Hand-over after the visit to a maker of baking mixes and food supplements.

They fill mixers by hand scoop and want a bench unit to do it: a vibratory powder feeder with a hopper, which doses by its own loss in weight. Drug and chemical plants have asked for the same. We expect to sell 60 a year.

- **Product:** free-flowing powders and granules, 0.3 to 0.8 kg per litre. Some of them arch in a hopper.
- **Output:** up to 600 litres an hour. A 2 kg batch must be right within 10 g.
- **Store:** at least 10 litres between refills. Air pushed out by a refill must not carry dust into the room.
- **Room:** 1,050 long, 420 wide and 1,050 mm high in work, without plugs. Two people carry it between lines, so 55 kg at most, empty.
- **Pipes:** a conveyor ends above in a plain pipe of 150 mm outside diameter. Product leaves into an upright plain pipe of 100 mm in front of the bench. Their axes can be set 450 to 550 mm apart, and both pipes cut to height. Neither may disturb the weighing.
- **Services:** our controller stands apart. It gives a throttled 230 V, 50 Hz output, half or full wave, on an EN 175301-803 form A plug. It has 24 V with RS-485, and a 24 V vibration-sensor input, on A-coded M12 plugs. Air is 6 bar, on a G1/8 male fitting.
- **Surroundings:** 10 to 40 °C, wiped down wet. Whatever touches powder must suit food.
- **Daily cleaning:** everything below the hopper's outlet that carries powder comes out, and the hopper opens, without tools.
- **Operators** want to see the powder travel. They will also lean on the unit and lift it by the wrong end; the weighing must survive that.
- **Cost:** below 6,000 euros to build, with tooling below 25,000 euros.

# The design

**What the brief means in numbers**

A hopper of about 12 litres at 0.8 kg/l holds 10 kg. 600 l/h is 167 cm³/s. In a tray 103 mm wide inside, with powder 35 deep, that needs 167,000 / (103 × 35) = 46 mm/s. Over 493 mm of travel the tray then holds 493 × 103 × 35 mm³ = 1.8 litres, or 1.4 kg.

**Design decisions**

1. **Weigh the whole machine, not just the hopper.** If only the hopper were weighed, up to 1.4 kg on the tray would already count as delivered, against an allowance of 10 g. So hopper, tray and drive all stand on one platform over a single-point load cell. About 8 kg of base stays fixed, so the cell carries 45 + 10 + 1.4 − 8 = 48 kg. That leaves hardly any room on a 50 kg cell, so I take 100 kg.

2. **Stop the platform before the cell suffers.** Four M10 bolts stand 0.6 below the weigh frame: 0.4 turn at 1.5 pitch. Four tie rods stop lift after the same 0.6. They hang 2.5 clear all round in 15 mm holes. Drawn tight against each other, bolts and rods lock the scale for carrying.

3. **Shake the powder along.** A 50 mm screw with 50 pitch moves 98 cm³ a turn and would need only 102 rpm. But its shaft, seal and bearing sit in the powder and must be stripped daily. A tray shaken by an unbalanced motor has no such parts, but it runs down slowly: one second at a tenth of full flow is 13 g, more than the whole allowance. A magnet between tray and body stops in a fraction of a second and is trimmed by voltage. Half-wave current gives one pull per cycle, 50 Hz.

4. **Lean the springs 20° and tune above the mains.** A loaded tray stroke of 1.1 gives 0.55 mm × (314/s)² × sin 20° = 18.6 m/s² upward, nearly twice gravity, so the powder hops. Pitching will take some of this.
   - Eight glass-epoxy leaves of 60 × 1.6 and a trim leaf of 1.2, free over 47, give 18,600 × 60 × (8 × 1.6³ + 1.2³) / 48.6³ = 335 N/mm. The clamps are taken to yield by one leaf's thickness.
   - With 4.4 kg of tray against 6.1 kg of body, that is about 58 Hz empty and 54 Hz with 1.4 kg. By this sum powder brings the drive nearer to 50 Hz but not past it; the 4 Hz left must be proved with warm leaves.
   - At ±1.25 the leaves see 3 × 18,600 × 1.6 × 1.25 / 47² = 51 MPa.

5. **Make the drive body heavy.** The tray gets 6.1 / (6.1 + 4.4) = 58% of the stroke; a 3 kg body would leave it 41%. Grey iron gives the mass, and a sand casting gives the magnet's pocket and both leaning spring seats in one piece. Four soft rubber buffers keep most of the shaking off the scale. The air gap is 2.5, so half the 2.5 stroke leaves 1.25, and about 1 once the magnet's mean pull has bent the springs.

6. **Let the pipe's height set the layer.** Powder heaps under the feed pipe and shuts it when the tray rests. Two channel columns carry the hopper on slotted slides, which set the gap under the pipe from 5 to 40. One post behind the hopper would put the full 18 kg on a lever of about 150 mm, 26 N·m, and tilt the pipe. The slots go on to 220 up, for deeper trays. Held by its clamped nuts alone, the empty hopper, some 11 kg with its slides, could drop 35 on a hand when they are undone. So it stands on two M10 screws, one under the top of each slide, which also set its height at 1.5 a turn. A deeper tray comes with longer ones, fitted while the hopper is off.

7. **Build the hopper from three shells.** Cone, barrel and lid are 250 across, and two lever rings join them. The cone leans 30° from its axis and is 130 high. At 45° it would be 55 lower, but powder could hang on it. An air-driven piston vibrator on the cone is to break arches; whether it also clears the feed pipe's 49 mm bore has to be tested. A filter on the lid lets air out.

8. **Draw tray and pipe out together.** The tray is 596 × 106 × 56, in 1.52 sheet. Its covered top has a polycarbonate window. Four star knobs hold it in slots that open forward. With the sanitary clamp under the cone off, the feed pipe sinks on its bellows and comes out with the tray.

9. **Cross to the fixed world softly.** Single-fold EPDM bellows, 1 mm thick in the fold, meet both plant pipes. I estimate 0.2 N/mm each. The platform sinks about 0.6 for 100 kg, so 0.012 for a batch: 2 × 0.2 × 0.012 = 0.005 N, or 0.5 g. Mains, air and sensor lines end on a shelf of the fixed base, and only five slack loops cross from the base to the platform. The leaves insulate, so a wire earths the tray.

**Making 60 a year within the budget**

- **Frame, deck, columns, slides, tray:** 304 and 316L sheet and plate, laser-cut, folded and welded. This needs no press tools, which the tooling limit would not bear. Holes near bends are drilled afterwards.
- **Base:** sawn square bar and tube, with a plate bed. The cell's and tie rods' holes are drilled after welding, in one jig.
- **Cone, lid, feed pipe:** 316L, spun over formers. The barrel is rolled and butt-welded, and the rims are turned.
- **Bellows and gaskets:** EPDM, pressed in moulds.
- **Drive body:** sand-cast and milled; the spring bridge is milled aluminium.
- **Magnet:** stacked laminations, wound coil, potted in the body.
- **Leaves:** routed from glass-epoxy sheet.
- **Bought:** load cell, feet, buffers, lever rings, sanitary clamp, latches, knobs, vibrator, filter, stroke sensor, boxes, glands, connectors and fasteners.

**Order of assembly**

1. Weld and drill the base; fit feet and stops.
2. Mount and wire the cell and its amplifier on the open base.
3. Join weigh frame, deck and columns; lower them onto the cell and screw down through the deck.
4. Fit the terminal box.
5. Pot the magnet, clamp both spring packs, set the air gap, tune with trim leaves while the tray is on, and screw the drive down.
6. Wire the drive, then slide in the tray.
7. Add middle bellows, slides, keeper plates with the height screws, feed pipe and cone, then barrel, lid and filter.
8. Test earth and insulation, set the stops and calibrate.

**Check against the brief**

- **600 l/h:** to be tested. I estimate 900 at the widest gap, and 700 with the heaviest powder.
- **10 g on 2 kg:** to be tested.
- **10 litres:** to be tested. The hopper holds 10.4 to the upper joint and 12 to the lid's curve, but the heap's slope and the rest left at a refill take their share. If that leaves under 10, the barrel must grow by 21 per missing litre.
- **Dust at refill:** to be tested.
- **Room:** met; 945 × 374 × 949 with the drive fully forward and the pipe gap at 40. Raised fully for a deeper tray, it would stand 1,148 high, 98 too much: the slots must then end at 122 up, or the buyer allow more.
- **55 kg:** about 45 kg estimated; to be weighed.
- **Pipes:** the fit is met, with the axes 493 apart; their pull on the weighing is to be tested.
- **Services:** met; form A, M12 and G1/8, all on the fixed base.
- **40 °C:** to be tested; I expect the coil at about 80 °C with the drive open, and hotter under its cover.
- **Wet wiping:** missed at the drive. Its leaves and the blackened armature lie open and must be kept dry. Before release the drive must get a cover that keeps the wet cloth off them; the coil's heat has to be tested with it on. Its way round the leads and the moving bridge is still to be worked out, and the model doesn't have it yet.
- **Food contact:** 316L, EPDM and polycarbonate are chosen for it; certificates to be collected, also for the vent filter and the silicone round the window.
- **Cleaning without tools:** met; at the lowest gap the feed pipe must be pressed down by hand. The cone stays and is wiped in place; taking a bellows off its neck needs a tool.
- **Visible flow:** met; the window shows 455 × 72 of the tray.
- **Leaning and lifting:** missed for leaning on the tray; the rest is to be tested with the stops set. Pressed straight down, the cell sees some 140 kg before they touch, so it needs a safe overload of 150%. Leaning on the tray tilts the drive on its buffers, and about 45 × 202 / 291 = 31 kg at the outlet tips the empty machine over its front feet: before release the tray needs a stop, and the base a hold on the bench.
- **Cost:** not costed. Folded sheet, one casting and bought clamps serve it, but the parts, and for the tooling limit the moulds, pattern and formers, are still to be priced.

**Trade-offs and open hazards**

- The poles would strike at full half-wave voltage. The drive may run only while the controller holds the stroke by the sensor. This stays open until the controller is shown to cut the pulses when the signal fails.
- The hopper is raised and let down with a spanner, half a turn at each screw by turns. Its nuts may only be eased for this: they also hold the keeper plates in which the screws stand, and with all of them off a plate could tip from its studs and let the hopper fall. Raised past them for a deeper tray, it would hang on its nuts alone, so the longer screws must go in first. No unit may ship until the plates have a fixing that holds with the nuts off.
- Every drive must be tuned by hand, and the scale zeroed again after the drive is shifted.

design.py (build123d, millimetres) builds the pieces and their assembly, and ends with product, the parts list, where each made piece names the folder of its shop programs. Its other words: bodies: what moves as one, the first standing still; joins: how the copies of a body hold; joints: a tree, each at 0 in the pose drawn; holds_by: the pair that keeps a setting, or hand, or load; flexible: thin and springy; stops: copies that meet at the end of a range; loops: pins that close a linkage; followers: pushed along until they touch; springs: their two ends; order: each copy with the way it comes from, and how far; show: about six seconds of the product at work; comes_out: pulls right out; along: threaded on before the wire is fixed; in_place: wound, tied or threaded where it sits; carries: the load of its use; yearly: how many are made in a year; spec: the ratings, loads, sizes and flows of such a product; drives: what moves each axis; tools: tool points with their payload; harnesses: wires and cables with their ends, holds and runs, cut to length. Part 1 of 4:

FILE: design.py
"""Loss-in-weight vibratory powder feeder: platform scale, two height columns, clamped hopper, magnet drive and covered tray."""
from math import acos, atan2, copysign, cos, degrees, hypot, radians, sin, sqrt, tan

from build123d import *


# Sheet and plate gauges
FOIL, THIN, SHEET, THICK, HEAVY, BAR, FLAT, PLATE = 0.3, 1.52, 1.9, 3.04, 3.42, 4.76, 6.35, 9.53
SEAM, RELIEF, LAP = 0.2, 0.5, 1.75  # gap at a welded corner, relief beside a bend, and how far a skirt laps its neighbour, in thicknesses
CLEAR = {3: 3.4, 4: 4.5, 5: 5.5, 6: 6.6, 8: 9, 10: 11}
SINK = {4: 8.96, 5: 11.2, 6: 13.44}  # ISO 10642 heads
G18, G12 = 9.73, 20.96  # G1/8 and G1/2 pipe threads
PITCH = {3: 0.5, 4: 0.7, 5: 0.8, 6: 1, 8: 1.25, 10: 1.5, 12: 1.5, 20: 1.5, G18: 0.907, G12: 1.814}
TAP_DRILL = {3: 2.5, 4: 3.3, 5: 4.2, 6: 5, 8: 6.8, 10: 8.5, 12: 10.5, G18: 8.8}
DRILL_POINT, RUN_OUT, EDGE = 0.3, 3, 0.3  # a drill's point in diameters, pitches drilled past a blind thread, a broken edge
WASHER = {3: 0.4, 4: 0.8, 5: 1.2, 6: 1.6, 10: 2}
LOCK_WASHER_D, LOCK_WASHER = {4: 7, 5: 9.2, 6: 11.8, 10: 18.1}, {4: 1.2, 5: 1.2, 6: 1.6, 10: 2.2}  # DIN 127; M4 to DIN 7980
HEX_HEAD = {6: (10, 4), 10: (16, 6.4)}
WELD_NUT_HOLE, WELD_NUT_PILOT = 12.5, (12.4, 1.15)  # DIN 929 M10

# Platform scale
DECK_L, DECK_W, DECK_H, DECK_Z = 465, 370, 85, 105
FOOT_X, FOOT_Y, FOOT_D = 202, 152, 30
FOOT_H, FOOT_STUD = 15, 30
FRAME_L, FRAME_W, FRAME_CORNER = 440, 356, 12
FRAME_WINDOWS = [((125, 70), (250, 250, 2, 2)), ((90, 110), (276, 0, 2, 1))]  # size and grid
FRAME_Z = DECK_Z - SHEET - PLATE
CELL_L, CELL_W, CELL_H, CELL_SEAT = 150, 40, 40, 34  # single-point cell of 100 kg
CELL_HOLES = [(x, y) for x in (49, 68) for y in (-12.5, 12.5)]
CELL_ACCESS = 15  # holes in the deck over the cell's screws, under the mounting plate
CELL_Z = FRAME_Z - THICK - CELL_H
TUBE, TUBE_WALL, TUBE_CORNER, TUBE_VENT, TUBE_Y, CROSS_L = 25.4, 2, 2.5, 3, 45, 336
BASE_TOP = CELL_Z - THICK
BASE_Z = BASE_TOP - TUBE
BED_X0, BED_X1 = -182, 60
STOP_Y, STOP_L, STOP_GAP = 115, 80, 0.6  # overload stops, set under the skirt of the standing machine: up to touch, then 0.4 turn back
TIE_ROD_Y, TIE_ROD_L, TIE_ROD_THREAD = 85, 95, 9  # lift stops, set likewise; drawn tight against the overload stops they lock the scale for transport
TIE_ROD_HOLE = 15  # drilled with the cell's holes in one jig, after the base is welded; the rods hang 2.5 clear all round
STOP_NUT, STOP_FLANGE = (15, 11.4), (21.8, 1.5)  # DIN 6927 M10: flats and height; flange
AMP_X, AMP_Y, AMP_BOX, AMP_GLAND_Z, AMP_LIFT, AMP_THREAD = -198, -40, (58, 64, 34), 17, 6.5, 12
BRACKET_L, BRACKET_H, BRACKET_SCREW_Y = 45, 28, 20  # the amplifier's bracket
HATCH_Y, HATCH_W, HATCH_H, HATCH_CORNER = 11, 178, 73, 4  # the rear skirt clears the shelf, and lets the amplifier out
SHELF_X, SHELF_Y, SHELF_L, SHELF_W, SHELF_CORNER = -FOOT_X - TUBE / 2, 45, 100, 98, 6  # mains and air arrive on the fixed base
AMP_Z, BRACKET_X = BASE_TOP + AMP_LIFT, -FOOT_X - TUBE / 2 - SHEET
BOARD_L, BOARD_W, BOARD_T, BOARD_CORNER, BOARD_HOLE_X, BOX_BOSS = 46, 38, 1.6, 2, 18, 7
BOARD_TERMINAL, POLE_PITCH, POLE_H = (16.5, -12), 2.5, 10  # the cell's push-in terminal; the supply's lies opposite
BOX_WALL, BOX_LID, BOX_WELL_IN, BOX_CORNER, BOX_WELL, BOX_SUNK, BOX_ENTRY, POWER_ENTRY = 2.5, 6, 6, 5.5, 7.5, 4, 12.2, 20.2
BLOCK, BLOCK_POLE_X, BLOCK_PITCH, BLOCK_ENTRY, FUSE_CARRIER = (30, 40, 16), 12.5, 8, (3.6, 12), (21, 7, 10)
EARTH_ROWS, NEUTRAL_ROW, LIVE_ROW, GLAND_NUT, SOCKET_NUT = (0, 1, 2), -1, -2, 2.8, 3  # each earth wire has a clamp of its own
POWER_BASE, POWER_STEM, BLADE, BLADE_PITCH, EARTH_LEADS_BY = (28, 28, 8), 8, (0.8, 6.3, 12), 18, 2  # EN 175301-803 form A
SOLDER_TAG, TAG_R, TAG_TURNS = (0.8, 3, 6), 5, {"L": -90, "N": 90, "PE": 0}  # behind the power socket's blades 1, 2 and earth
TERMINAL_AT, TERMINAL_BOX = (-305, 56.5, 75), (80, 75, 57)  # the box stands upright behind the deck: lid to the rear, glands on top
TERMINAL_GLAND_Y, TERMINAL_GLAND_Z, TERMINAL_WELL_X, POWER_X, POWER_Z = 13, 40, 26, -16, 35
GLAND_STEM, GLAND_GRIP, SOCKET_STEM = 8, 18, 6  # from the shoulder: a gland's thread, its seal, and an M12 socket's thread
LEDGE_X, LEDGE_W, LEDGE_L, SENSOR_SOCKET_Z = 70, 22, 34, 22  # the ledge holds the sensor socket where fingers reach its plug's nut over the box
EARTH_AT, EARTH_TURN, LUG_T, LUG_END = (28, -23), 78, 0.8, (16, 0, 2.6)  # earth screw in the terminal box
EARTH_WIRE, CELL_LEAD, AIR_HOSE = 4.2, 5, 6  # across the earth wires of 4 mm2, the load cell's cable and the hose
CLIP_AT, CLIP_W, CLIP_T = (24, 8), 9, 1.2  # a P-clip's screw, from its lug: along the wire and beside it
CELL_CLIP_AT, CELL_CLIP_TURN, CLIP_STUD_L = (-105, -TUBE_Y), 120, 6  # the cell cable's clip stands on a stud on the near base tube
AIR_CLIP_AT, AIR_CLIP_TURN = (17, 187), 15  # the hose's stands on the near column's rear flange, by y and z
LID_EARTH_AT, LID_BOSS, FRAME_EARTH_AT = (0, 8), 4, (204, -60)  # earth screws in the terminal lid and under the weigh frame
AIR_AT, AIR_BLOCK, AIR_PORT_Z, AIR_THREAD, AIR_BORE, FITTING_H = (-252, 66), (31.75, 19.05, 31.75), 14, 9, 5, 17
LEVEL_AT, LEVEL_D, LEVEL_H, LEVEL_L, LEVEL_FLANGE, LEVEL_SCREW_X = (-185, -75), 20, 10, 42, 3, 15
AIR_PORT_X = AIR_BLOCK[1] / 2 - AIR_BLOCK[0]

# Columns, height slides and arms; y runs inward from a column's outer face
COLUMN_W, COLUMN_H, COLUMN_D, COLUMN_FOOT_D, FLARE_Z0, FLARE_Z1 = 120, 355, 24, 57, 12, 85
COLUMN_SCREWS = [(-35, 30), (35, 30)]
ARM_Z, ARM_H, ARM_TOP_D, ARM_DROP = 502, 28, 34, 49
ARM_KNEE, ARM_HEEL, ARM_TABS, ARM_NOTCH = 90, 110, (15, 39), 6
ARM_BOLTS = [(-40, 19.5), (40, 19.5)]
ARM_PLAY = 2  # between each arm's back and its slide, and each way in its slots: the welded span may be 4 long or short
ARM_SLOT, ARM_SLOTS = (10 + 2 * ARM_PLAY, CLEAR[10]), [(x, y + ARM_PLAY) for x, y in ARM_BOLTS]
SLIDE_W, SLIDE_D, SLIDE_L = 112, 22, 365
SLIDE_TOP_D, SLIDE_STUD_L = 28, 14
SLIDE_Z = ARM_Z - THICK
SLIDE_STUDS = [(-30, 431), (30, 431), (0, 367)]
SLOT_W, SLOT_ABOVE, RAISE = 7, 22, 220
SLOT_L, SLOTS = SLOT_ABOVE + RAISE + 6, [(x, z - SLIDE_Z + (SLOT_ABOVE - RAISE) / 2) for x, z in SLIDE_STUDS]
KEEPER_W, KEEPER_H, KEEPER_Z, TAB_W, TAB_RISE, TAB_L = 90, 98, 349, 40, 9, 24
HEIGHT_SCREW_Y, HEIGHT_SCREW_L = 19.5, 80  # they stand in the keepers' tabs and carry the slides while the nuts are loose

# Hopper
HOPPER_R, NECK_R, INLET_R, CONE_ANGLE, KNUCKLE = 125, 50, 75, 30, 6
RING_Z, RING_TURN = (580, 698), (-43, -38)
RIM_R, RIM_ROOT, RIM_PLAY = 134.5, 2, 0.2
RIM_GASKET, RIM_BEAD, RIM_WEB, RIM_LIP = 3, 3, 2.4, 1.4
BAND_R, BAND_IN, BAND_FACE, BAND_SLOPE, BAND_T = 137, 126, 6.4, 0.5, 1
LEVER_PIVOT, LINK_PIVOT, LINK_HOOK = (142.5, -3.7), (141.5, -25), (141, 3.8)  # radius, angle from the band's gap
LEVER_R, LEVER_W, LEVER_END, RING_PIN, RING_OPEN = 146, 20, -46, 3, 90  # the link leaves its hook at 71
LEVER_BEAD, LEVER_BEAD_W, LEVER_BEAD_H = (-43, -10.5), 9, 1.5
HOOK_PLATE, HOOK_RIVETS = [(3, 9.5), (20, 9.5, 2), (24, 5.5, 2), (37, 5.5, 2)], [(7.4, 6.5), (13.5, 5.5)]  # half outline along the band; angle and head of each rivet
FERRULE_Z, FERRULE_R, FERRULE_LIP, FERRULE_TAPER, BEAD_R, BEAD, FERRULE_GASKET = 401, 59.5, 2.85, 20, 55, 1.6, 1.6  # DIN 32676 flange of 119
CONE_FERRULE_L, PIPE_FERRULE_L = 15, 28.6
CLAMP_R, CLAMP_H, CLAMP_BOLT_R, CLAMP_LUG, CLAMP_TURN = 64.5, 14, 73, 10, -85
CONE_Z = FERRULE_Z + FERRULE_GASKET / 2 + CONE_FERRULE_L
CONE_H = (HOPPER_R - NECK_R) / tan(radians(CONE_ANGLE))
LID_Z = RING_Z[1] + RIM_GASKET / 2
LID_WALL_H, LID_SLOPE, LID_KNUCKLE, LID_H = 47.5, 16, 20, 85
VENT_D, VENT_TURN, VENT_ROOT, VENT_RUN, VENT_BEND, VENT_TOP = 25.4, 151, (105, 32.5), 44, 50.8, 153
VENT_WALL, VENT_START = 1.5, 10
VENT_R = VENT_ROOT[0] + VENT_RUN * sin(radians(45)) + VENT_BEND * (1 - cos(radians(45)))
FILTER_R, FILTER_H, FILTER_WALL, FILTER_THREAD, FILTER_BORE = 40, 60, 3, 13, 14  # below its dome
COUPLING_D, COUPLING_L = 26.4, 15  # EN 10241 half coupling G1/2
SHAKER_TURN, SHAKER_Z, BOSS_D, BOSS_H, SHAKER_D, SHAKER_L = 180, 482, 22, 13, 27, 72
DOUBLER_R, DOUBLER_L, DOUBLER_ANGLE = 113, 40, 20  # spreads the vibrator's load over the cone
PIPE_R, PIPE_GAP, PIPE_CUFF = 26, 19, 4
PIPE_TOP = FERRULE_Z - FERRULE_GASKET / 2 - PIPE_FERRULE_L
SQUEEZE = 0.15  # gaskets are drawn at their free thickness, of which the clamps take this share

# Bellows: neck radius, outer radius, half height of the fold, length
RUBBER, CUFF_GRIP = 2.5, 0.3  # a cuff is moulded smaller than the neck that it is stretched over
FOLD_WALL = 1  # in 40 Shore A, so that the folds pull neither on the scale nor on the tray
INLET_BELLOWS, INLET_BELLOWS_Z, INLET_RIBS = (INLET_R, 100.5, 24, 90), 763.5, (14.5, 17.5)
MIDDLE_BELLOWS, MIDDLE_BELLOWS_Z = (NECK_R, 76, 20.5, 79), 312.5
OUTLET_BELLOWS, OUTLET_BELLOWS_Z = (NECK_R, 73.5, 23, 94), 150
HOSE_W, HOSE_T, HOSE_SEAT, HOSE_PITCH, HOSE_SLOT = 10, 0.7, 0.4, 5, (2.4, 6)
HOSE_EARS, HOSE_EAR_H, HOSE_EAR_T, HOSE_SCREW = [(4, 19), (-13, -20)], 9, 1.2, (4, 28)  # each ear's wall and tail along the screw
MIDDLE_HOSE_TURN, OUTLET_HOSE_TURN, INLET_HOSE_TURN = -100, -90, 110
HOSE_Z = {"inlet": 770.5, "pipe": 380.5, "collar": 324, "outlet": 228}

# Tray and cover
TRAY_X0, TRAY_X1, TRAY_R, TRAY_Z, TRAY_H = 3, 493, 53, 246, 56
TRAY_L = TRAY_X1 - TRAY_X0
OUTLET_R, SPIGOT_H, COLLAR_H, PIPE_HOLE_R = 45, 25, 20, 44
COVER_R, COVER_Z, COVER_H, FACET = 56, 312, 18, 30
WINDOW_R, WINDOW_START_R, PANE_T, GASKET_SHOWS = 36, 74, 3, 2.5
GASKET_OUTER_T, GASKET_INNER_T, GASKET_INNER_H = 1.3, 1.5, 4
GASKET_PRESSED = 0.15  # what the latches' draw takes off the gasket's shoulder
GASKET_LIP = [(1.6, GASKET_PRESSED), (1.2, -1.9), (-0.8, 1), (-1.5, 0.5), (0, -2.9)]  # from the inner leg's face and the window's underside
CATCH_W, CATCH_DROP, CATCH_SLOT = 34, 11, (23, 6)
LATCH_X, LATCH_Z, LATCH_STUD_X, LATCH_ADJUST = (178.5, 394), 259, 14, (-7, 3)
LATCH_STUD_L, KNOB_STUD_L, KNOB_THREAD = 8, 16, 16
LATCH_PLATE_W, LATCH_PLATE_TOP_W, LATCH_PLATE_Z = 38, 16, (-12, 3, 20)  # foot, shoulder and top
NOSE_SEAT, NOSE_SEAT_D, NOSE_SEAT_H, NOSE_RISE = 1, 6, 12.7, 0.3  # a second seat and latch hold the cover's rear end
LATCH_W, LATCH_PIVOT, CLAW_PIVOT, CLAW_X, CLAW_D, LATCH_OPEN = 13, (-7.5, 14), (-7.5, 5), 8.2, 1.8, 100
CLAW_HOOK, CLAW_HOOK_Y = (2.3, 1.1, 1.2), -1.45  # the flattened tips hook behind the catch
CLAW_TIP = COVER_Z - COVER_H - CATCH_SLOT[1] - LATCH_Z + CLAW_D / 2  # as shut: each latch is set in its slots to stretch the claw by 0.6, for 50 N
KNOB_AT, KNOB_TURN = [(16, 279.5), (121, 257.5)], 32
KNOB_D, KNOB_H, KNOB_RIM, KNOB_HUB, KNOB_HUB_H, KNOB_LOBES, SCALLOP_R, SCALLOP_DEPTH = 50, 32, (21, 28), 20, 14, 7, 21, 3.5  # DIN 6336
CARRIER_Z, CARRIER_X0, CARRIER_X1, CARRIER_HEEL, CARRIER_EAR, CARRIER_SLOT = 236, 22, 152, 12, 11, 9
CARRIER_PLAY = 0.25  # beside the tray, which the knobs close
CARRIER_HALF = TRAY_R + CARRIER_PLAY + THICK
REAR_CARRIER_SCREWS, FRONT_CARRIER_SCREWS = ([(x, y) for y in (-21, 21)] for x in (31, 90))  # over both spring packs, so that the tray doesn't nod
CARRIER_SCREWS, CARRIER_THREAD = REAR_CARRIER_SCREWS + FRONT_CARRIER_SCREWS, 15
JACK_SCREWS, JACK_L = [(143, -33), (143, 33)], 20

# Drive; u runs square to the springs and v up along them, from the foot of the front pack
MOUNT_X, MOUNT_L, MOUNT_W, MOUNT_SCREW_X, MOUNT_SCREW_Y, SHIFT = 10, 290, 175, 115, 74, 16
SPARE_HOLES, SPARE_D = [(-20, -43), (-20, 43)], 11
BODY_Z, BODY_W, BODY_X0, BODY_X1, BODY_SLAB, BODY_H, BODY_TAPER = 121, 100, -23, 137.5, 15, 112, 15
BOSS_W, RAMP_X, RIB_H, LIP_Z = 84, 78, 58, 88
SHOULDER, SHOULDER_Z, SHOULDER_SLOPE = 1, 52, 30
WALL_U, RIB_U, BACK_U, LIP_U = -102, -91, -163, -168
DRAFT, STOCK, ROOT, ROUND = 1, 2.5, 3, 1.5  # the casting's draft, machining stock, and inside and outside radii
PAD_U, PAD_ROOT_U, PAD_W, PAD_V = -171, -150, 66, (48, 130)
LEAN, SEAT_X, SEAT_Z, SPRING_PITCH = 20, 134.5, 138, 73
LEAF_W, LEAF_L, LEAF_T, GRIP, LEAF_HOLE_Y = 60, 75, 1.6, 14, 19
TRIM_T = 1.2  # the last leaf of the rear pack tunes the drive; it is also cut from 0.8
LEAVES = (3 * [LEAF_T] + [TRIM_T], 5 * [LEAF_T])  # rear and front pack
CLAMP_SCREW_L, CLAMP_THREAD = 25, 15
REAR_U, REAR_V = -SPRING_PITCH * cos(radians(LEAN)), SPRING_PITCH * sin(radians(LEAN))
BRIDGE_W, LUG, BEAM, LUG_ROOT, LEDGE = 60.6, 12, 13, 10, 0.5
CORE_V, CORE_H, CORE_D, CORE_STACK, LAMINATION = 92, 72, 50, 42, 0.5  # E core
CORE_TONGUE, CORE_LEG = 20, 10  # the middle leg, which carries the coil; the outer legs and the yoke
CORE_WINDOW = (CORE_H - CORE_TONGUE) / 2 - CORE_LEG
ARMATURE_T, AIR_GAP, STROKE = 9, 2.5, 2.5  # the stroke is the longest between tray and body, half of it each way
SADDLE_V, SADDLE_OFF, SADDLE_PLAY, SADDLE_KNEE, SADDLE_EYE = (88, 120), 5, 0.05, 18, 7.5  # the armature's bracket straddles the bridge
SADDLE_STOCK = 0.8  # the bracket is bent narrow by this on each cheek, and milled to the bridge's width after welding
ARMATURE_SCREWS, ARMATURE_WASHER, ARMATURE_THREAD = [(-74.5, 103), (-58, 116)], 2, 13  # by u and v, in both sides of the bridge
ARMATURE_HOLE = 7.5  # lets the armature be laid on a feeler gauge in the finished drive
SADDLE_U, SADDLE_INSIDE = REAR_U - LUG - SADDLE_OFF - HEAVY, BRIDGE_W + 2 * SADDLE_PLAY
SADDLE_HALF = SADDLE_INSIDE / 2 - SADDLE_STOCK + HEAVY
ARMATURE_U = SADDLE_U - ARMATURE_T
CORE_U = ARMATURE_U - AIR_GAP - CORE_D
FLOOR_U = CORE_U - FLAT
COIL_BUILD, COIL_WRAP, COIL_L = 13, 0.5, 32
BOBBIN_WALL, BOBBIN_CHEEK, BOBBIN_PLAY, BOBBIN_CORNER, BOBBIN_GLUE = 1.2, 1.6, 0.6, 0.5, 0.05
BOBBIN_FLANGE, BOBBIN_L = BOBBIN_WALL + COIL_BUILD + COIL_WRAP, COIL_L + 2 * BOBBIN_CHEEK
COIL_TURNS, COIL_WIRE, COIL_AMPS = 1800, 0.425, 0.47
COIL_ENDS, COIL_END_D = [(25, -4), (33, -4)], 2  # the winding's sleeved ends pass through the rear cheek
SHEATH_BACK, RUN_Z, RETURN_Z, RISER_X, RISER_Y = 4, 4.2, 8, 34.5, (24, 20.5)  # how the lead's cores lie in the potting
CORE_BEND, CORE_ROOM, CORE_PITCH = 6.5, 2.8, 2.9  # their bends, the room that each takes, and their spacing in the plate's slot
CORE_EARTH_AT, CORE_EARTH_TURN, CORE_LUG_END, CORE_LUG_LEAD = (24.5, 20), -50, (11, 0, 1.8), 18  # the earth core's screw in the core plate, its lug, and the corner before it
CUT_OUT, CUT_OUT_PITCH = (3.6, 15, 7), 3.5  # thermal cut-out, taped to the coil, with both leads at its lower end
POCKET_MOUTH, POCKET_FLOOR, POCKET_CORNER, POT_U = (88, 82), (73, 77), 10, -103.5
CORE_PLATE, CORE_SCREW_V, LEAD_SLOT = (60, 52, 10), 18, 10
CORE_SEAT = (CORE_PLATE[0] + 2 * SEAM, CORE_PLATE[1] + 2 * SEAM, CORE_PLATE[2] + SEAM)
GLAND_V, GLAND_THREAD, GLAND_CAP_R, SPIRAL_L, SPIRAL_TIP_R, LEAD_D = 90, 10, 8.3, 52, 4, 6
PAD_EARTH, EARTH_THREAD = (40, 58), 8  # the drive's earth screw: radius and angle from the gland
CABLE_TIE, CABLE_TIE_HEAD, CABLE_TIE_AT = (3.6, 1.1), 5, (18, 50)  # strap; head; middle of each tie, from the pad
BODY_BOND, BODY_BOND_RISE, BRIDGE_BOND = (102, 9), 10, (98.5, -14)  # the tray's bond: x and z of its lugs on the far sides
BOND_FLAT_X, BOND_FLAT = 89, (46, 20, 1.5)  # milled under lug and clip
SENSOR_AT, SENSOR_FLATS, SENSOR_H, SENSOR_STUD, SENSOR_THREAD, SENSOR_LEAD, BOOT_L = (16, 76), 13, 19, 5, 7, 3, 12  # stroke sensor, by y and v on the pad
SENSOR_BOOT_L = 30  # the shaken lead leaves the sensor by a long bend protector
BUFFERS, BUFFER_D = [(x, y) for x in (-4, 116) for y in (-31, 31)], 20
BUFFER_H, BUFFER_STUD, BUFFER_SEAT, BUFFER_THREAD = 20, 10, 24, 11.5
BUFFER_RECESS = DECK_Z + BAR + BUFFER_H - BODY_Z

ON = (Align.CENTER, Align.CENTER, Align.MIN)
UNDER = (Align.CENTER, Align.CENTER, Align.MAX)
CUT = Mode.SUBTRACT
FLIP, INWARD, OUTWARD, FORWARD, BACKWARD = Rot(180, 0, 0), Rot(-90, 0, 0), Rot(90, 0, 0), Rot(0, 90, 0), Rot(0, -90, 0)
THROW = (cos(radians(LEAN)), 0, sin(radians(LEAN)))
SIDES = [Rot(0, 0, turn) * Pos(0, -DECK_W / 2, 0) for turn in (0, 180)]
MOUNT_SCREWS = [(MOUNT_X + x * MOUNT_SCREW_X, y * MOUNT_SCREW_Y) for x in (-1, 1) for y in (-1, 1)]
COLUMN_HOLES = [(x, side * (DECK_W / 2 - y)) for side in (-1, 1) for x, y in COLUMN_SCREWS]
AMP_WELLS, TERMINAL_WELLS = ([(side * x, side * (size[1] / 2 - BOX_WELL_IN)) for side in (-1, 1)] for x, size in ((0, AMP_BOX), (TERMINAL_WELL_X, TERMINAL_BOX)))
TERMINAL_HOLES = [*TERMINAL_WELLS, EARTH_AT]
LEVEL_HOLES = [(LEVEL_AT[0] + side * LEVEL_SCREW_X, LEVEL_AT[1]) for side in (-1, 1)]
TIE_RODS = [(x * FOOT_X, y * TIE_ROD_Y) for x in (-1, 1) for y in (-1, 1)]
FRAME_TAPS = {4: [*LEVEL_HOLES, FRAME_EARTH_AT], 5: MOUNT_SCREWS, 10: TIE_RODS}
AMP_HOLES = [(BRACKET_X - AMP_X, y) for _, y in AMP_WELLS]
BRACKET_HOLES = [Pos(-TUBE / 2, AMP_Y + side * BRACKET_SCREW_Y, TUBE / 2) * BACKWARD for side in (-1, 1)]
CORE_SCREWS = [(0, side * CORE_SCREW_V) for side in (-1, 1)]
SPRING_SEATS = [(REAR_U, REAR_V), (0, 0)]
BODY_LUG = Pos(BODY_BOND[0], BODY_W / 2 - BOND_FLAT[2], BODY_BOND[1]) * INWARD * Rot(0, 0, 180 + BODY_BOND_RISE)
BRIDGE_LUG = Pos(BRIDGE_BOND[0], BRIDGE_W / 2, BRIDGE_BOND[1]) * INWARD * Rot(0, 0, 180)
BODY_TAPS, BRIDGE_TAPS = [BODY_LUG, BODY_LUG * Pos(CLIP_AT[0], -CLIP_AT[1])], [BRIDGE_LUG, BRIDGE_LUG * Pos(*CLIP_AT) * Rot(0, 0, 180)]  # lug and clip
WIRE_Z = WASHER[4] + LUG_END[2]
CELL_OUTLET = Pos(-CELL_L / 2, 0, CELL_H / 2) * BACKWARD
EXHAUST_PORT = Pos(0, SHAKER_D / 2 - 1, SHAKER_L / 2) * INWARD
AIR_PORTS = [(Pos(0, 0, AIR_BLOCK[2]), AIR_BLOCK[2] - AIR_PORT_Z + AIR_BORE / 2 + 0.5), (Pos(AIR_PORT_X, 0, AIR_PORT_Z) * BACKWARD, -AIR_PORT_X)]  # mouth, depth of the bore


def polar(r, angle):
    return r * cos(radians(angle)), r * sin(radians(angle))


def seat(u, v, z0=0):
    """A plane parallel to the springs, for a piece whose origin is z0 above the floor."""
    return Plane((SEAT_X + u * THROW[0] - v * THROW[2], 0, SEAT_Z - z0 + u * THROW[2] + v * THROW[0]), x_dir=(0, 1, 0), z_dir=THROW)


def corner(u, v, z0):
    return seat(u, v, z0).origin.X, seat(u, v, z0).origin.Z


def slant(u, z, z0):
    """Where the plane u passes the height z of a piece."""
    return SEAT_X + (u - (z + z0 - SEAT_Z) * THROW[2]) / THROW[0], z


def cone_r(z):
    return NECK_R + (z - CONE_Z) * tan(radians(CONE_ANGLE))


def fold(width, t):
    """A square bend of inside radius t: it leaves a top face at the origin toward +x and turns down."""
    with BuildPart() as part:
        with BuildSketch(Plane.XZ):
            with Locations((0, -2 * t)):
                Circle(2 * t)
                Circle(t, mode=CUT)
                Rectangle(2 * t, 2 * t, align=Align.MIN, mode=Mode.INTERSECT)
        extrude(amount=width / 2, both=True)
    return part.part


def corner_waste(t, height):
    """What is taken off a folded box's corner to round it like the bends; the corner's axis is z, and it points to +x +y."""
    with BuildPart() as part:
        Box(3 * t, 3 * t, height, align=(Align.MIN, Align.MIN, Align.MAX))
        with BuildSketch(Plane.XZ):
            with BuildLine():
                Polyline((0, 0), (0, -height), (2 * t, -height), (2 * t, -2 * t))
                CenterArc((0, -2 * t), 2 * t, 0, 90)
            make_face()
        revolve(axis=Axis.Z, revolution_arc=90, mode=CUT)
    return part.part


def channel(width, depth, t):
    """Section of a folded channel: its back on y = 0, open toward +y."""
    with BuildSketch() as section:
        RectangleRounded(width, 2 * depth, 2 * t, align=ON[1:])
        with Locations((0, t)):
            RectangleRounded(width - 2 * t, 2 * depth, t, align=ON[1:], mode=CUT)
        Rectangle(width, depth, align=ON[1:], mode=Mode.INTERSECT)
    return section.sketch


def outline(*points):
    """A polygon; a third number rounds that corner."""
    flat = [p[:2] for p in points]
    if sum(a[0] * b[1] - b[0] * a[1] for a, b in zip(flat, flat[1:] + flat[:1])) < 0:
        flat.reverse()
    with BuildSketch() as section:
        Polygon(*flat, align=None)
        for x, y, radius in (p for p in points if len(p) == 3):
            fillet(section.vertices().sort_by_distance((x, y, 0))[0], radius)
    return section.sketch


def sector(r0, r1, a0, a1):
    with BuildSketch() as section:
        with BuildLine():
            inner = CenterArc((0, 0), r0, a0, a1 - a0)
            outer = CenterArc((0, 0), r1, a0, a1 - a0)
            Line(inner @ 0, outer @ 0)
            Line(inner @ 1, outer @ 1)
        make_face()
    return section.sketch


def ring(outer_r, inner_r, height):
    with BuildPart() as part:
        with BuildSketch():
            Circle(outer_r)
            Circle(inner_r, mode=CUT)
        extrude(amount=height)
    return part.part


def drilled(d, depth):
    """The room of a blind hole under z = 0, with the drill's point."""
    with BuildPart() as part:
        with BuildSketch(Plane.XZ):
            add(outline((0, 0), (d / 2, 0), (d / 2, -depth), (0, -depth - DRILL_POINT * d)))
        revolve(axis=Axis.Z)
    return part.part


def tapped(size, depth):
    """The room of a blind thread under z = 0, and of its core hole."""
    with BuildPart() as part:
        Cylinder(size / 2, depth, align=UNDER)
        add(drilled(TAP_DRILL[size], depth + RUN_OUT * PITCH[size]))
    return part.part


# Standard parts

def hex_bolt(d, length):
    flats, head = HEX_HEAD[d]
    with BuildPart() as part:
        with BuildSketch():
            RegularPolygon(flats / 2, 6, major_radius=False)
        extrude(amount=head)
        Cone(flats / 2 + 1.7 * head, flats / 2 - 0.2, head, align=ON, mode=Mode.INTERSECT)
        Cylinder(d / 2, length, align=UNDER)
    return part.part


def clamp_screw(length):
    with BuildPart() as part:
        Cylinder(6, 1.6, align=ON)
        with Locations((0, 0, 1.6)):
            add(hex_bolt(6, length))
        with BuildSketch(Plane.XY.offset(5.6)):
            Rectangle(6, 1.2)
            Rectangle(1.2, 6)
        extrude(amount=-2, mode=CUT)
    return part.part


def socket_screw(d, length, head="cap"):
    r = d / 2
    profile, top = {
        "cap": ([(0.75 * d + 0.5, 0), (0.75 * d + 0.5, d, 0.1 * d)], d),
        "button": ([(0.875 * d, 0), (0.875 * d, 0.55 * d, 0.45 * d)], 0.55 * d),
        "sunk": ([(1.12 * d, 0)], 0),
    }[head]
    with BuildPart() as part:
        with BuildSketch(Plane.XZ):
            add(outline((0, -length), (r, -length), (r, -0.62 * d if head == "sunk" else 0), *profile, (0, top)))
        revolve(axis=Axis.Z)
        with BuildSketch(Plane.XY.offset(top)):
            RegularPolygon(0.4 * d if head == "cap" else d / 3, 6, major_radius=False)
        extrude(amount=-0.4 * d, mode=CUT)
    return part.part


def nut(d, flats, height):
    with BuildPart() as part:
        with BuildSketch():
            RegularPolygon(flats / 2, 6, major_radius=False)
            Circle(d / 2, mode=CUT)
        extrude(amount=height)
    return part.part


def dome_nut(d, flats):
    r = 0.475 * flats
    with BuildPart() as part:
        with BuildSketch(Plane.XZ):
            add(outline((0, 0), (r, 0), (r, 2 * d, r - 0.2), (0, 2 * d)))
        revolve(axis=Axis.Z)
        add(nut(d, flats, 0.8 * d))
        Cylinder(d / 2, 1.2 * d, align=ON, mode=CUT)
    return part.part


def make_weld_nut():
    with BuildPart() as part:
        add(nut(10, 17, 8))
        Cylinder(WELD_NUT_PILOT[0] / 2, WELD_NUT_PILOT[1], align=UNDER)
        Hole(5)
    return part.part


def make_stop_nut():
    (flats, height), (flange_d, flange_t) = STOP_NUT, STOP_FLANGE
    with BuildPart() as part:
        add(ring(flange_d / 2, 5, flange_t))
        add(nut(10, flats, height - flange_t))
        add(ring(flats / 2 - 0.5, 5, height))
    return part.part


def make_tie_rod():
    with BuildPart() as part:
        Cylinder(5, TIE_ROD_L, align=UNDER)
    return part.part


def lock_washer(d):
    """A split ring, pressed flat."""
    outer_r, t = LOCK_WASHER_D[d] / 2, LOCK_WASHER[d]
    with BuildPart() as part:
        add(ring(outer_r, d / 2 + 0.1, t))
        with Locations(Pos(0, -outer_r, t / 2) * Rot(0, 20, 0)):
            Box(t / 3, 2 * outer_r, 2 * t, mode=CUT)
    return part.part


def weld_stud(d, length):
    with BuildPart() as part:
        Cylinder(d / 2, length, align=ON)
        chamfer(part.edges().sort_by(Axis.Z)[-1], 0.1 * d)
    return part.part


def rivet_head(d, height):
    with BuildPart() as part:
        with BuildSketch(Plane.XZ):
            with BuildLine():
                Polyline((0, height), (0, 0), (d / 2, 0))
                TangentArc((0, height), (d / 2, 0), tangent=(1, 0))
            make_face()
        revolve(axis=Axis.Z)
    return part.part


def gland_body(cable, *cap):
    """A gland whose seal is drawn tight on its cable."""
    with BuildPart() as part:
        with BuildSketch(Plane.XZ):  # M12 x 1.5
            add(outline((cable / 2, -GLAND_STEM), (6, -GLAND_STEM), (6, 5.5), (GLAND_CAP_R, 5.5), *cap, (cable / 2, cap[-1][1])))
        revolve(axis=Axis.Z)
        add(nut(cable, 15, 3.5))
    return part.part


def make_gland(cable):
    return gland_body(cable, (GLAND_CAP_R, 16), (6, 22))


def make_spiral_gland():
    return gland_body(LEAD_D, (GLAND_CAP_R, 20), (5.5, 23), (SPIRAL_TIP_R, SPIRAL_L - 8), (SPIRAL_TIP_R, SPIRAL_L))


def cable_tie(r):
    """A strap round the gland where its radius is r, and round the earth wire that lies beside it toward +x."""
    (width, t), wire = CABLE_TIE, EARTH_WIRE / 2
    slope = degrees(acos((r - wire) / (r + wire)))
    with BuildPart() as part:
        for grow, mode in ((t, Mode.ADD), (0, CUT)):
            with BuildSketch():
                with BuildLine():
                    large, small = CenterArc((0, 0), r + grow, slope, 360 - 2 * slope), CenterArc((r + wire, 0), wire + grow, -slope, 2 * slope)
                    Line(large @ 0, small @ 1)
                    Line(large @ 1, small @ 0)
                make_face()
            extrude(amount=width / 2, both=True, mode=mode)
        with Locations((-r - t / 2, 0)):
            Box(width, CABLE_TIE_HEAD, CABLE_TIE_HEAD, align=(Align.MAX, Align.CENTER, Align.CENTER))
    return part.part


def clip_eye(cable):
    """The middle of a cable in its P-clip, from the clip's screw."""
    grow = (cable - EARTH_WIRE) / 2
    return 0, CLIP_AT[1] + grow, WIRE_Z + grow


def make_wire_clip(cable):
    """A cushioned P-clip: its screw stands at the origin, and the cable runs along x."""
    with BuildPart() as part:
        with BuildSketch():
            Circle(CLIP_W / 2)
            Rectangle(CLIP_W, clip_eye(cable)[1], align=ON[1:])
            Circle(CLEAR[4] / 2, mode=CUT)
        extrude(amount=CLIP_T)
        with Locations(Pos(*clip_eye(cable)) * FORWARD):
            Cylinder(cable / 2 + CLIP_T, CLIP_W)
            Cylinder(cable / 2, CLIP_W, mode=CUT)
    return part.part


# Platform scale

def make_foot():
    with BuildPart() as part:
        Cylinder(FOOT_D / 2, FOOT_H, align=ON)
        fillet(part.edges().filter_by(GeomType.CIRCLE), 1.5)
        Cylinder(5, FOOT_H + FOOT_STUD, align=ON)
    return part.part


def make_cross_bar():
    with BuildPart() as part:
        Box(TUBE, CROSS_L, TUBE, align=ON)
        with Locations(*[(0, side * y) for side in (-1, 1) for y in (FOOT_Y, STOP_Y)]):
            Hole(5)  # M10 for feet and overload stops
        with GridLocations(0, 2 * TIE_ROD_Y, 1, 2):
            Hole(TIE_ROD_HOLE / 2)
        with Locations(*BRACKET_HOLES):
            add(tapped(4, AMP_THREAD), mode=CUT)
    return part.part


def make_base_tube():
    with BuildPart() as part:
        with BuildSketch(Plane.YZ):
            RectangleRounded(TUBE, TUBE, TUBE_CORNER)
            RectangleRounded(TUBE - 2 * TUBE_WALL, TUBE - 2 * TUBE_WALL, TUBE_CORNER - TUBE_WALL, mode=CUT)
        extrude(amount=FOOT_X - TUBE / 2, both=True)
        Cylinder(TUBE_VENT / 2, TUBE, align=UNDER, mode=CUT)  # vent for welding
    return part.part


def make_cell_bed():
    with BuildPart() as part:
        with Locations(((BED_X0 + BED_X1) / 2, 0)):
            Box(BED_X1 - BED_X0, 2 * TUBE_Y - TUBE, PLATE, align=ON)
        with Locations(*[(-x, y) for x, y in CELL_HOLES]):
            Hole(CLEAR[6] / 2)
    return part.part


def make_service_shelf():
    with BuildPart() as part:
        with BuildSketch() as plan:
            with Locations((SHELF_X, SHELF_Y)):
                Rectangle(SHELF_L, SHELF_W, align=(Align.MAX, Align.CENTER))
            fillet(plan.vertices().group_by(Axis.X)[0], SHELF_CORNER)
        extrude(amount=FLAT)
    return part.part


LEDGE_Y = SHELF_Y - SHELF_W / 2 + LEDGE_W / 2 - TERMINAL_AT[1]


def terminal_bracket_face():
    """The upright behind the box: x runs up from the box's middle."""
    foot, top, side, near, root = BASE_Z + FLAT - TERMINAL_AT[2], TERMINAL_BOX[0] / 2, TERMINAL_BOX[1] / 2, LEDGE_Y - LEDGE_W / 2, LEDGE_X - 2 * THICK
    return outline((foot, near), (root, near), (root, near + LEDGE_W), (top, near + LEDGE_W, 2), (top, side, 4), (foot, side))


def terminal_bracket_ledge():
    """The ledge: x runs out from the upright, and the socket slides into its slot with the lead on."""
    with BuildSketch() as face:
        with Locations((0, LEDGE_Y)):
            add(outline((THICK, -LEDGE_W / 2), (LEDGE_L, -LEDGE_W / 2, 2), (LEDGE_L, LEDGE_W / 2, 2), (THICK, LEDGE_W / 2)))
        with Locations((LEDGE_L, LEDGE_Y)):
            SlotCenterToCenter(2 * (LEDGE_L - SENSOR_SOCKET_Z), BOX_ENTRY, mode=CUT)
    return face.sketch


def make_terminal_bracket():
    with BuildPart() as part:
        extrude(terminal_bracket_face(), -THICK)
        with Locations(Pos(LEDGE_X - 2 * THICK, LEDGE_Y, -THICK) * FLIP):
            add(fold(LEDGE_W, THICK))
        extrude(Plane.ZY.offset(-LEDGE_X) * terminal_bracket_ledge(), THICK)
        with Locations(*TERMINAL_HOLES):
            Hole(2)  # M4
    return part.part


def make_load_cell():
    with BuildPart() as part:
        Box(CELL_L, CELL_W, CELL_H, align=ON)
        with BuildSketch(Plane.XZ):
            with Locations((0, CELL_H / 2)):
                Rectangle(40, 16)
                with GridLocations(40, 0, 2, 1):
                    Circle(16)
        extrude(amount=CELL_W, both=True, mode=CUT)
        with Locations(*[(side * x, y) for side in (-1, 1) for x, y in CELL_HOLES]):
            Hole(3)
        with Locations(CELL_OUTLET):  # the cable's boot, at the fixed end
            Cone(CELL_LEAD, CELL_LEAD / 2 + 1, BOOT_L, align=ON)
    return part.part


def make_cell_shim():
    middle = (CELL_L - CELL_SEAT) / 2
    with BuildPart() as part:
        with BuildSketch():
            RectangleRounded(CELL_SEAT, CELL_W, 2)
            with Locations(*[(x - middle, y) for x, y in CELL_HOLES]):
                Circle(CLEAR[6] / 2, mode=CUT)
        extrude(amount=THICK)
    return part.part


def make_weigh_frame():
    with BuildPart() as part:
        with BuildSketch():
            RectangleRounded(FRAME_L, FRAME_W, FRAME_CORNER)
            for size, grid in FRAME_WINDOWS:
                with GridLocations(*grid):
                    RectangleRounded(*size, FRAME_CORNER, mode=CUT)
        extrude(amount=PLATE)
        with Locations(*[(x, y, PLATE) for x, y in CELL_HOLES]):
            CounterSinkHole(CLEAR[6] / 2, SINK[6] / 2, counter_sink_angle=90)
        with Locations(*COLUMN_HOLES):
            Hole(CLEAR[8] / 2)
        for size, places in FRAME_TAPS.items():
            with Locations(*places):
                Hole(size / 2)
    return part.part


DECK_BEND = 2 * SHEET
DECK_SKIRTS = [(0, DECK_L, DECK_W - 2 * (DECK_BEND + RELIEF), DECK_W - 2 * (SHEET + SEAM)), (90, DECK_W, *2 * [DECK_L - 2 * (DECK_BEND - LAP * SHEET)])]  # turn, span, widths of bend and skirt
DECK_CORNERS = [(x * (DECK_L / 2 - DECK_BEND), y * (DECK_W / 2 - DECK_BEND), turn) for x, y, turn in ((1, 1, 0), (-1, 1, 90), (-1, -1, 180), (1, -1, 270))]
DECK_HOLES = [(CELL_HOLES, CELL_ACCESS), (COLUMN_HOLES, CLEAR[8]), (MOUNT_SCREWS, CLEAR[5]), (LEVEL_HOLES, CLEAR[4])]

def make_deck():
    with BuildPart() as part:
        Box(DECK_L - 2 * DECK_BEND, DECK_W - 2 * DECK_BEND, SHEET, align=UNDER)
        for turn, span, root, skirt in DECK_SKIRTS:
            with PolarLocations(span / 2 - DECK_BEND, 2, turn):
                add(fold(root, SHEET))
                with Locations((1.5 * SHEET, 0, -DECK_BEND)):
                    Box(SHEET, skirt, DECK_H - DECK_BEND, align=UNDER)
        # The side skirts lap the end skirts, and the corners are welded and rounded; their seams are drawn unfilled
        with Locations(*[Pos(x, y) * Rot(0, 0, turn) for x, y, turn in DECK_CORNERS]):
            add(corner_waste(SHEET, DECK_H), mode=CUT)
        for places, d in DECK_HOLES:
            with Locations(*places):
                Hole(d / 2)
        with BuildSketch(Plane.YZ.offset(-DECK_L / 2)):
            with Locations((HATCH_Y, -DECK_H)):
                RectangleRounded(HATCH_W, 2 * HATCH_H, HATCH_CORNER)
        extrude(amount=SHEET, mode=CUT)
    return part.part


def make_spirit_level():
    with BuildPart() as part:
        with BuildSketch():
            SlotOverall(LEVEL_L, LEVEL_D + 2)
            with GridLocations(2 * LEVEL_SCREW_X, 0, 2, 1):
                Circle(CLEAR[4] / 2, mode=CUT)
        extrude(amount=LEVEL_FLANGE)
        Cylinder(LEVEL_D / 2, LEVEL_H, align=ON)
        chamfer(part.edges().sort_by(Axis.Z)[-1], 0.5)
        with Locations((0, 0, LEVEL_H)):
            Hole(LEVEL_D / 2 - 2, 1)  # the vial's glass lies below the rim
    return part.part


def lid_screws(size):
    return [(x * (size[0] / 2 - BOX_CORNER), y * (size[1] / 2 - BOX_CORNER)) for x in (-1, 1) for y in (-1, 1)]


def enclosure(size, entries, wells, *floor_holes):
    """A bought box with corner posts, two floor bosses, and two wells for its screws outside the seal; entries are (mouth, diameter)."""
    length, width, height = size[0], size[1], size[2] - BOX_LID
    with BuildPart() as part:
        with BuildSketch():
            RectangleRounded(length, width, 4)
        extrude(amount=height)
        with BuildSketch(Plane.XY.offset(BOX_WALL)):
            Rectangle(length - 2 * BOX_WALL, width - 2 * BOX_WALL)
            with GridLocations(length, width, 2, 2):
                RectangleRounded(19, 19, 4, mode=CUT)
            with Locations(*[(x, copysign(width / 2, y)) for x, y in wells]):
                SlotCenterToCenter(2 * BOX_WELL_IN, BOX_WELL + 4, rotation=90, mode=CUT)
            with Locations(*wells):
                Circle(BOX_WELL / 2)
        extrude(amount=height, mode=CUT)
        with GridLocations(2 * BOARD_HOLE_X, 0, 2, 1):
            Cylinder(3.5, BOX_BOSS, align=ON)
            with Locations((0, 0, BOX_BOSS)):
                Hole(1.5, 6)
        with Locations(*[(x, y, height) for x, y in lid_screws(size)]):
            Hole(2, 10)
        with Locations(*wells, *floor_holes):
            Cylinder(CLEAR[4] / 2, BOX_WALL, align=ON, mode=CUT)
        for mouth, d in entries:
            with Locations(mouth):
                Cylinder(d / 2, 2 * BOX_WALL, mode=CUT)
    return part.part


def enclosure_lid(size, *earths):
    with BuildPart() as part:
        with BuildSketch():  # the seal that comes in its face is not drawn
            RectangleRounded(size[0], size[1], 4)
        extrude(amount=BOX_LID)
        fillet(part.edges().group_by(Axis.Z)[-1], 1.5)
        Box(size[0] - 19, size[1] - 2 * BOX_WELL_IN - BOX_WELL - 4, BOX_LID - BOX_WALL, align=ON, mode=CUT)
        with Locations(*[(x, y, BOX_LID) for x, y in lid_screws(size)]):
            CounterBoreHole(CLEAR[4] / 2, BOX_WELL / 2, BOX_SUNK)
        for at in earths:
            with Locations((*at, -LID_BOSS)):
                Cylinder(4, LID_BOSS + BOX_LID - BOX_WALL, align=ON)
                Cylinder(2, LID_BOSS + BOX_LID - BOX_WALL, align=ON, mode=CUT)  # M4
    return part.part


BRACKET_DROP = AMP_LIFT + TUBE / 2


def make_amplifier_bracket():
    """The box stands on its top, and its flange is screwed to the rear cross bar."""
    width, bend = AMP_BOX[1], 2 * SHEET
    with BuildPart() as part:
        with Locations((-bend, 0)):
            Box(BRACKET_L - bend, width, SHEET, align=(Align.MAX, Align.CENTER, Align.MAX))
            add(fold(width, SHEET))
        with Locations((-SHEET / 2, 0, -bend)):
            Box(SHEET, width, BRACKET_H - bend, align=UNDER)
        with Locations(*AMP_HOLES, *[Pos(0, side * BRACKET_SCREW_Y, -BRACKET_DROP) * FORWARD for side in (-1, 1)]):
            Hole(CLEAR[4] / 2, SHEET)
    return part.part


AMP_ENTRIES = [(Pos(end * AMP_BOX[0] / 2, 0, AMP_GLAND_Z) * Rot(0, end * 90, 0), BOX_ENTRY) for end in (1, -1)]
TERMINAL_ENTRIES = [*[(Pos(TERMINAL_BOX[0] / 2, side * TERMINAL_GLAND_Y, TERMINAL_GLAND_Z) * FORWARD, BOX_ENTRY) for side in (1, -1)],
                    (Pos(POWER_X, TERMINAL_BOX[1] / 2, POWER_Z) * INWARD * Rot(0, 0, 180), POWER_ENTRY)]  # earth wire, coil lead, mains


def make_amplifier_board():
    with BuildPart() as part:
        with BuildSketch():
            RectangleRounded(BOARD_L, BOARD_W, BOARD_CORNER)
            with GridLocations(2 * BOARD_HOLE_X, 0, 2, 1):
                Circle(1.6, mode=CUT)
        extrude(amount=BOARD_T)
    return part.part


def make_terminal_block():
    with BuildPart() as part:
        Box(2 * BOARD_HOLE_X + 8, 10, BOARD_T, align=ON)
        Box(*BLOCK, align=ON)
        with GridLocations(2 * BOARD_HOLE_X, 0, 2, 1):
            Hole(1.6)
        with Locations((0, 0, BLOCK[2])):
            with GridLocations(2 * BLOCK_POLE_X, BLOCK_PITCH, 2, 5):
                Hole(BLOCK_ENTRY[0] / 2, BLOCK_ENTRY[1])
            with Locations((0, LIVE_ROW * BLOCK_PITCH)):
                Box(*FUSE_CARRIER, align=ON)  # pulls out upward with its fuse
    return part.part


def make_signal_socket():
    with BuildPart() as part:
        with BuildSketch(Plane.XZ):  # M12 x 1 male, cup of 8.2
            add(outline((0, -SOCKET_STEM), (6, -SOCKET_STEM), (6, 15), (4.1, 15), (4.1, 5), (0, 5)))
        revolve(axis=Axis.Z)
        add(nut(6, 17, 4))
        with PolarLocations(2.5, 4, 45):
            Cylinder(0.5, 12, align=ON)
        with Locations((4, 0)):  # key of the A code
            Cylinder(0.7, 14, align=ON)
    return part.part


def make_sensor_socket():
    with BuildPart() as part:
        add(make_signal_socket())
        with Locations((0, 0, -SOCKET_STEM)):
            Cone(SENSOR_LEAD / 2 + 1, 4.5, BOOT_L, align=UNDER)  # moulded onto the lead
    return part.part


def make_power_socket():
    t, width, height = BLADE
    with BuildPart() as part:
        with BuildSketch():
            RectangleRounded(*POWER_BASE[:2], 3)
        extrude(amount=POWER_BASE[2])
        Cylinder(10, POWER_STEM, align=UNDER)  # M20 x 1.5
        with Locations(*[Rot(0, 0, turn) * Pos(TAG_R, 0, -POWER_STEM) for turn in TAG_TURNS.values()]):
            Box(*SOLDER_TAG, align=UNDER)
        with Locations((0, 0, POWER_BASE[2])):  # EN 175301-803 form A: two blades, a leading earth blade, and M3 for the plug's screw
            with GridLocations(0, BLADE_PITCH, 1, 2):
                Box(width, t, height, align=ON)
            with Locations((BLADE_PITCH / 2, 0)):
                Box(t, width, height + EARTH_LEADS_BY, align=ON)
            Cylinder(1.5, POWER_BASE[2], align=UNDER, mode=CUT)
    return part.part


def make_air_block():
    length, width, height = AIR_BLOCK
    with BuildPart() as part:
        with Locations((width / 2 - length / 2, 0)):
            Box(length, width, height, align=ON)
        for mouth, depth in AIR_PORTS:
            with Locations(mouth):
                add(tapped(G18, AIR_THREAD), mode=CUT)  # G1/8 port
                add(drilled(AIR_BORE, depth), mode=CUT)
    return part.part


def make_air_fitting():
    with BuildPart() as part:
        with BuildSketch(Plane.XZ):  # G1/8 to push-in 6
            add(outline((2, -6), (G18 / 2, -6), (G18 / 2, 0), (6, 0), (6, FITTING_H), (AIR_HOSE / 2, FITTING_H), (AIR_HOSE / 2, 2), (2, 2)))
        revolve(axis=Axis.Z)
        add(nut(8, 13, 6))
    return part.part


# Columns

def make_column():
    with BuildPart() as part:
        extrude(channel(COLUMN_W, COLUMN_FOOT_D, THICK), COLUMN_H)
        with BuildSketch(Plane.YZ):
            add(outline((COLUMN_D, COLUMN_H), (COLUMN_D, FLARE_Z1), (COLUMN_FOOT_D, FLARE_Z0), (COLUMN_FOOT_D, COLUMN_H)))
        extrude(amount=COLUMN_W, both=True, mode=CUT)
    return part.part


def make_column_foot():
    half = COLUMN_W / 2 - THICK
    with BuildPart() as part:
        extrude(outline((-half, THICK, 4), (half, THICK, 4), (half, COLUMN_FOOT_D - 1), (-half, COLUMN_FOOT_D - 1)), PLATE)
        with Locations(*COLUMN_SCREWS):
            Hole(4)  # M8
    return part.part


def make_slide():
    bend = 2 * THICK
    with BuildPart() as part:
        with BuildSketch(Plane.XY.offset(-SLIDE_L)):
            add(channel(SLIDE_W, SLIDE_D, THICK))
        extrude(amount=SLIDE_L - bend)
        with Locations(Pos(0, bend) * Rot(0, 0, -90)):
            add(fold(SLIDE_W - 2 * bend, THICK))
        with Locations((0, (SLIDE_TOP_D + bend) / 2)):
            Box(SLIDE_W - 2 * bend, SLIDE_TOP_D - bend, THICK, align=UNDER)
        with Locations(*[(x, y - THICK) for x, y in ARM_BOLTS]):
            Hole(WELD_NUT_HOLE / 2, THICK)
        with BuildSketch(Plane.XZ):
            with Locations(*SLOTS):
                SlotOverall(SLOT_L, SLOT_W, rotation=90)
        extrude(amount=-THICK, mode=CUT)
    return part.part


def keeper_face():
    with BuildSketch() as face:
        RectangleRounded(KEEPER_W, KEEPER_H, 1.5, align=ON[1:])
        with Locations((0, KEEPER_H)):
            Rectangle(TAB_W, TAB_RISE - 2 * SHEET, align=ON[1:])
        with Locations(*[(x, z - KEEPER_Z) for x, z in SLIDE_STUDS]):
            Circle(SLOT_W / 2, mode=CUT)
    return face.sketch


def keeper_tab():
    with BuildSketch() as face:
        with Locations((0, 2 * SHEET)):
            Rectangle(TAB_W, TAB_L - 2 * SHEET, align=ON[1:])
        with Locations((0, HEIGHT_SCREW_Y - 2 * THICK)):
            Circle(WELD_NUT_HOLE / 2, mode=CUT)
    return face.sketch


def make_keeper_plate():
    with BuildPart() as part:
        extrude(Plane.XZ * keeper_face(), -SHEET)
        with Locations(Pos(0, 2 * SHEET, KEEPER_H + TAB_RISE) * Rot(0, 0, -90)):
            add(fold(TAB_W, SHEET))
        extrude(Plane.XY.offset(KEEPER_H + TAB_RISE - SHEET) * keeper_tab(), SHEET)
    return part.part


ARM_BEND = 2 * THICK
ARM_BACK_W = COLUMN_W - 2 * (ARM_BEND - LAP * THICK)
ARM_CORNERS = [(side * (COLUMN_W / 2 - ARM_BEND), ARM_BEND, turn) for side, turn in ((-1, 180), (1, 270))]


def arm_side():
    """A cheek of the arm: two weld tabs meet the cone, with a drain notch between them."""
    def at_cone(drop, back=0):
        return DECK_W / 2 + ARM_PLAY - sqrt(cone_r(ARM_Z - drop) ** 2 - (COLUMN_W / 2 - THICK) ** 2) - SEAM - back, -drop

    relief = ARM_TOP_D + THICK / 2  # bend relief, which is welded shut like the corners and drawn open
    return outline((THICK + SEAM, -ARM_BEND), (relief, -ARM_BEND), (relief, 0), at_cone(0), at_cone(ARM_TABS[0]),
                   (*at_cone(ARM_TABS[0] + 1, ARM_NOTCH + 1), 1), (*at_cone(ARM_TABS[1] - 1, ARM_NOTCH + 2), 1.5), at_cone(ARM_TABS[1]), at_cone(ARM_DROP),
                   (ARM_HEEL, -ARM_DROP, 3), (ARM_KNEE, -ARM_H, 3), (THICK + SEAM, -ARM_H))


def make_arm():
    root = ARM_TOP_D - ARM_BEND - RELIEF
    with BuildPart() as part:
        with Locations((0, (ARM_TOP_D + ARM_BEND) / 2)):
            Box(COLUMN_W - 2 * ARM_BEND, ARM_TOP_D - ARM_BEND, THICK, align=UNDER)
        with Locations((0, ARM_TOP_D - root / 2)):
            with PolarLocations(COLUMN_W / 2 - ARM_BEND, 2):
                add(fold(root, THICK))
        for x in (COLUMN_W / 2 - THICK, -COLUMN_W / 2):
            extrude(Plane.YZ.offset(x) * arm_side(), THICK)
        # The back laps the cheeks, and the corners are welded and rounded; their seams are drawn unfilled
        with Locations(Pos(0, ARM_BEND) * Rot(0, 0, -90)):
            add(fold(ARM_BACK_W, THICK))
        with Locations((0, THICK / 2, -ARM_BEND)):
            Box(ARM_BACK_W, THICK, ARM_H - ARM_BEND, align=UNDER)
        with Locations(*[Pos(x, y) * Rot(0, 0, turn) for x, y, turn in ARM_CORNERS]):
            add(corner_waste(THICK, ARM_H), mode=CUT)
        with BuildSketch():
            with Locations(*ARM_SLOTS):
                SlotOverall(*ARM_SLOT, rotation=90)
        extrude(amount=-THICK, mode=CUT)
    return part.part
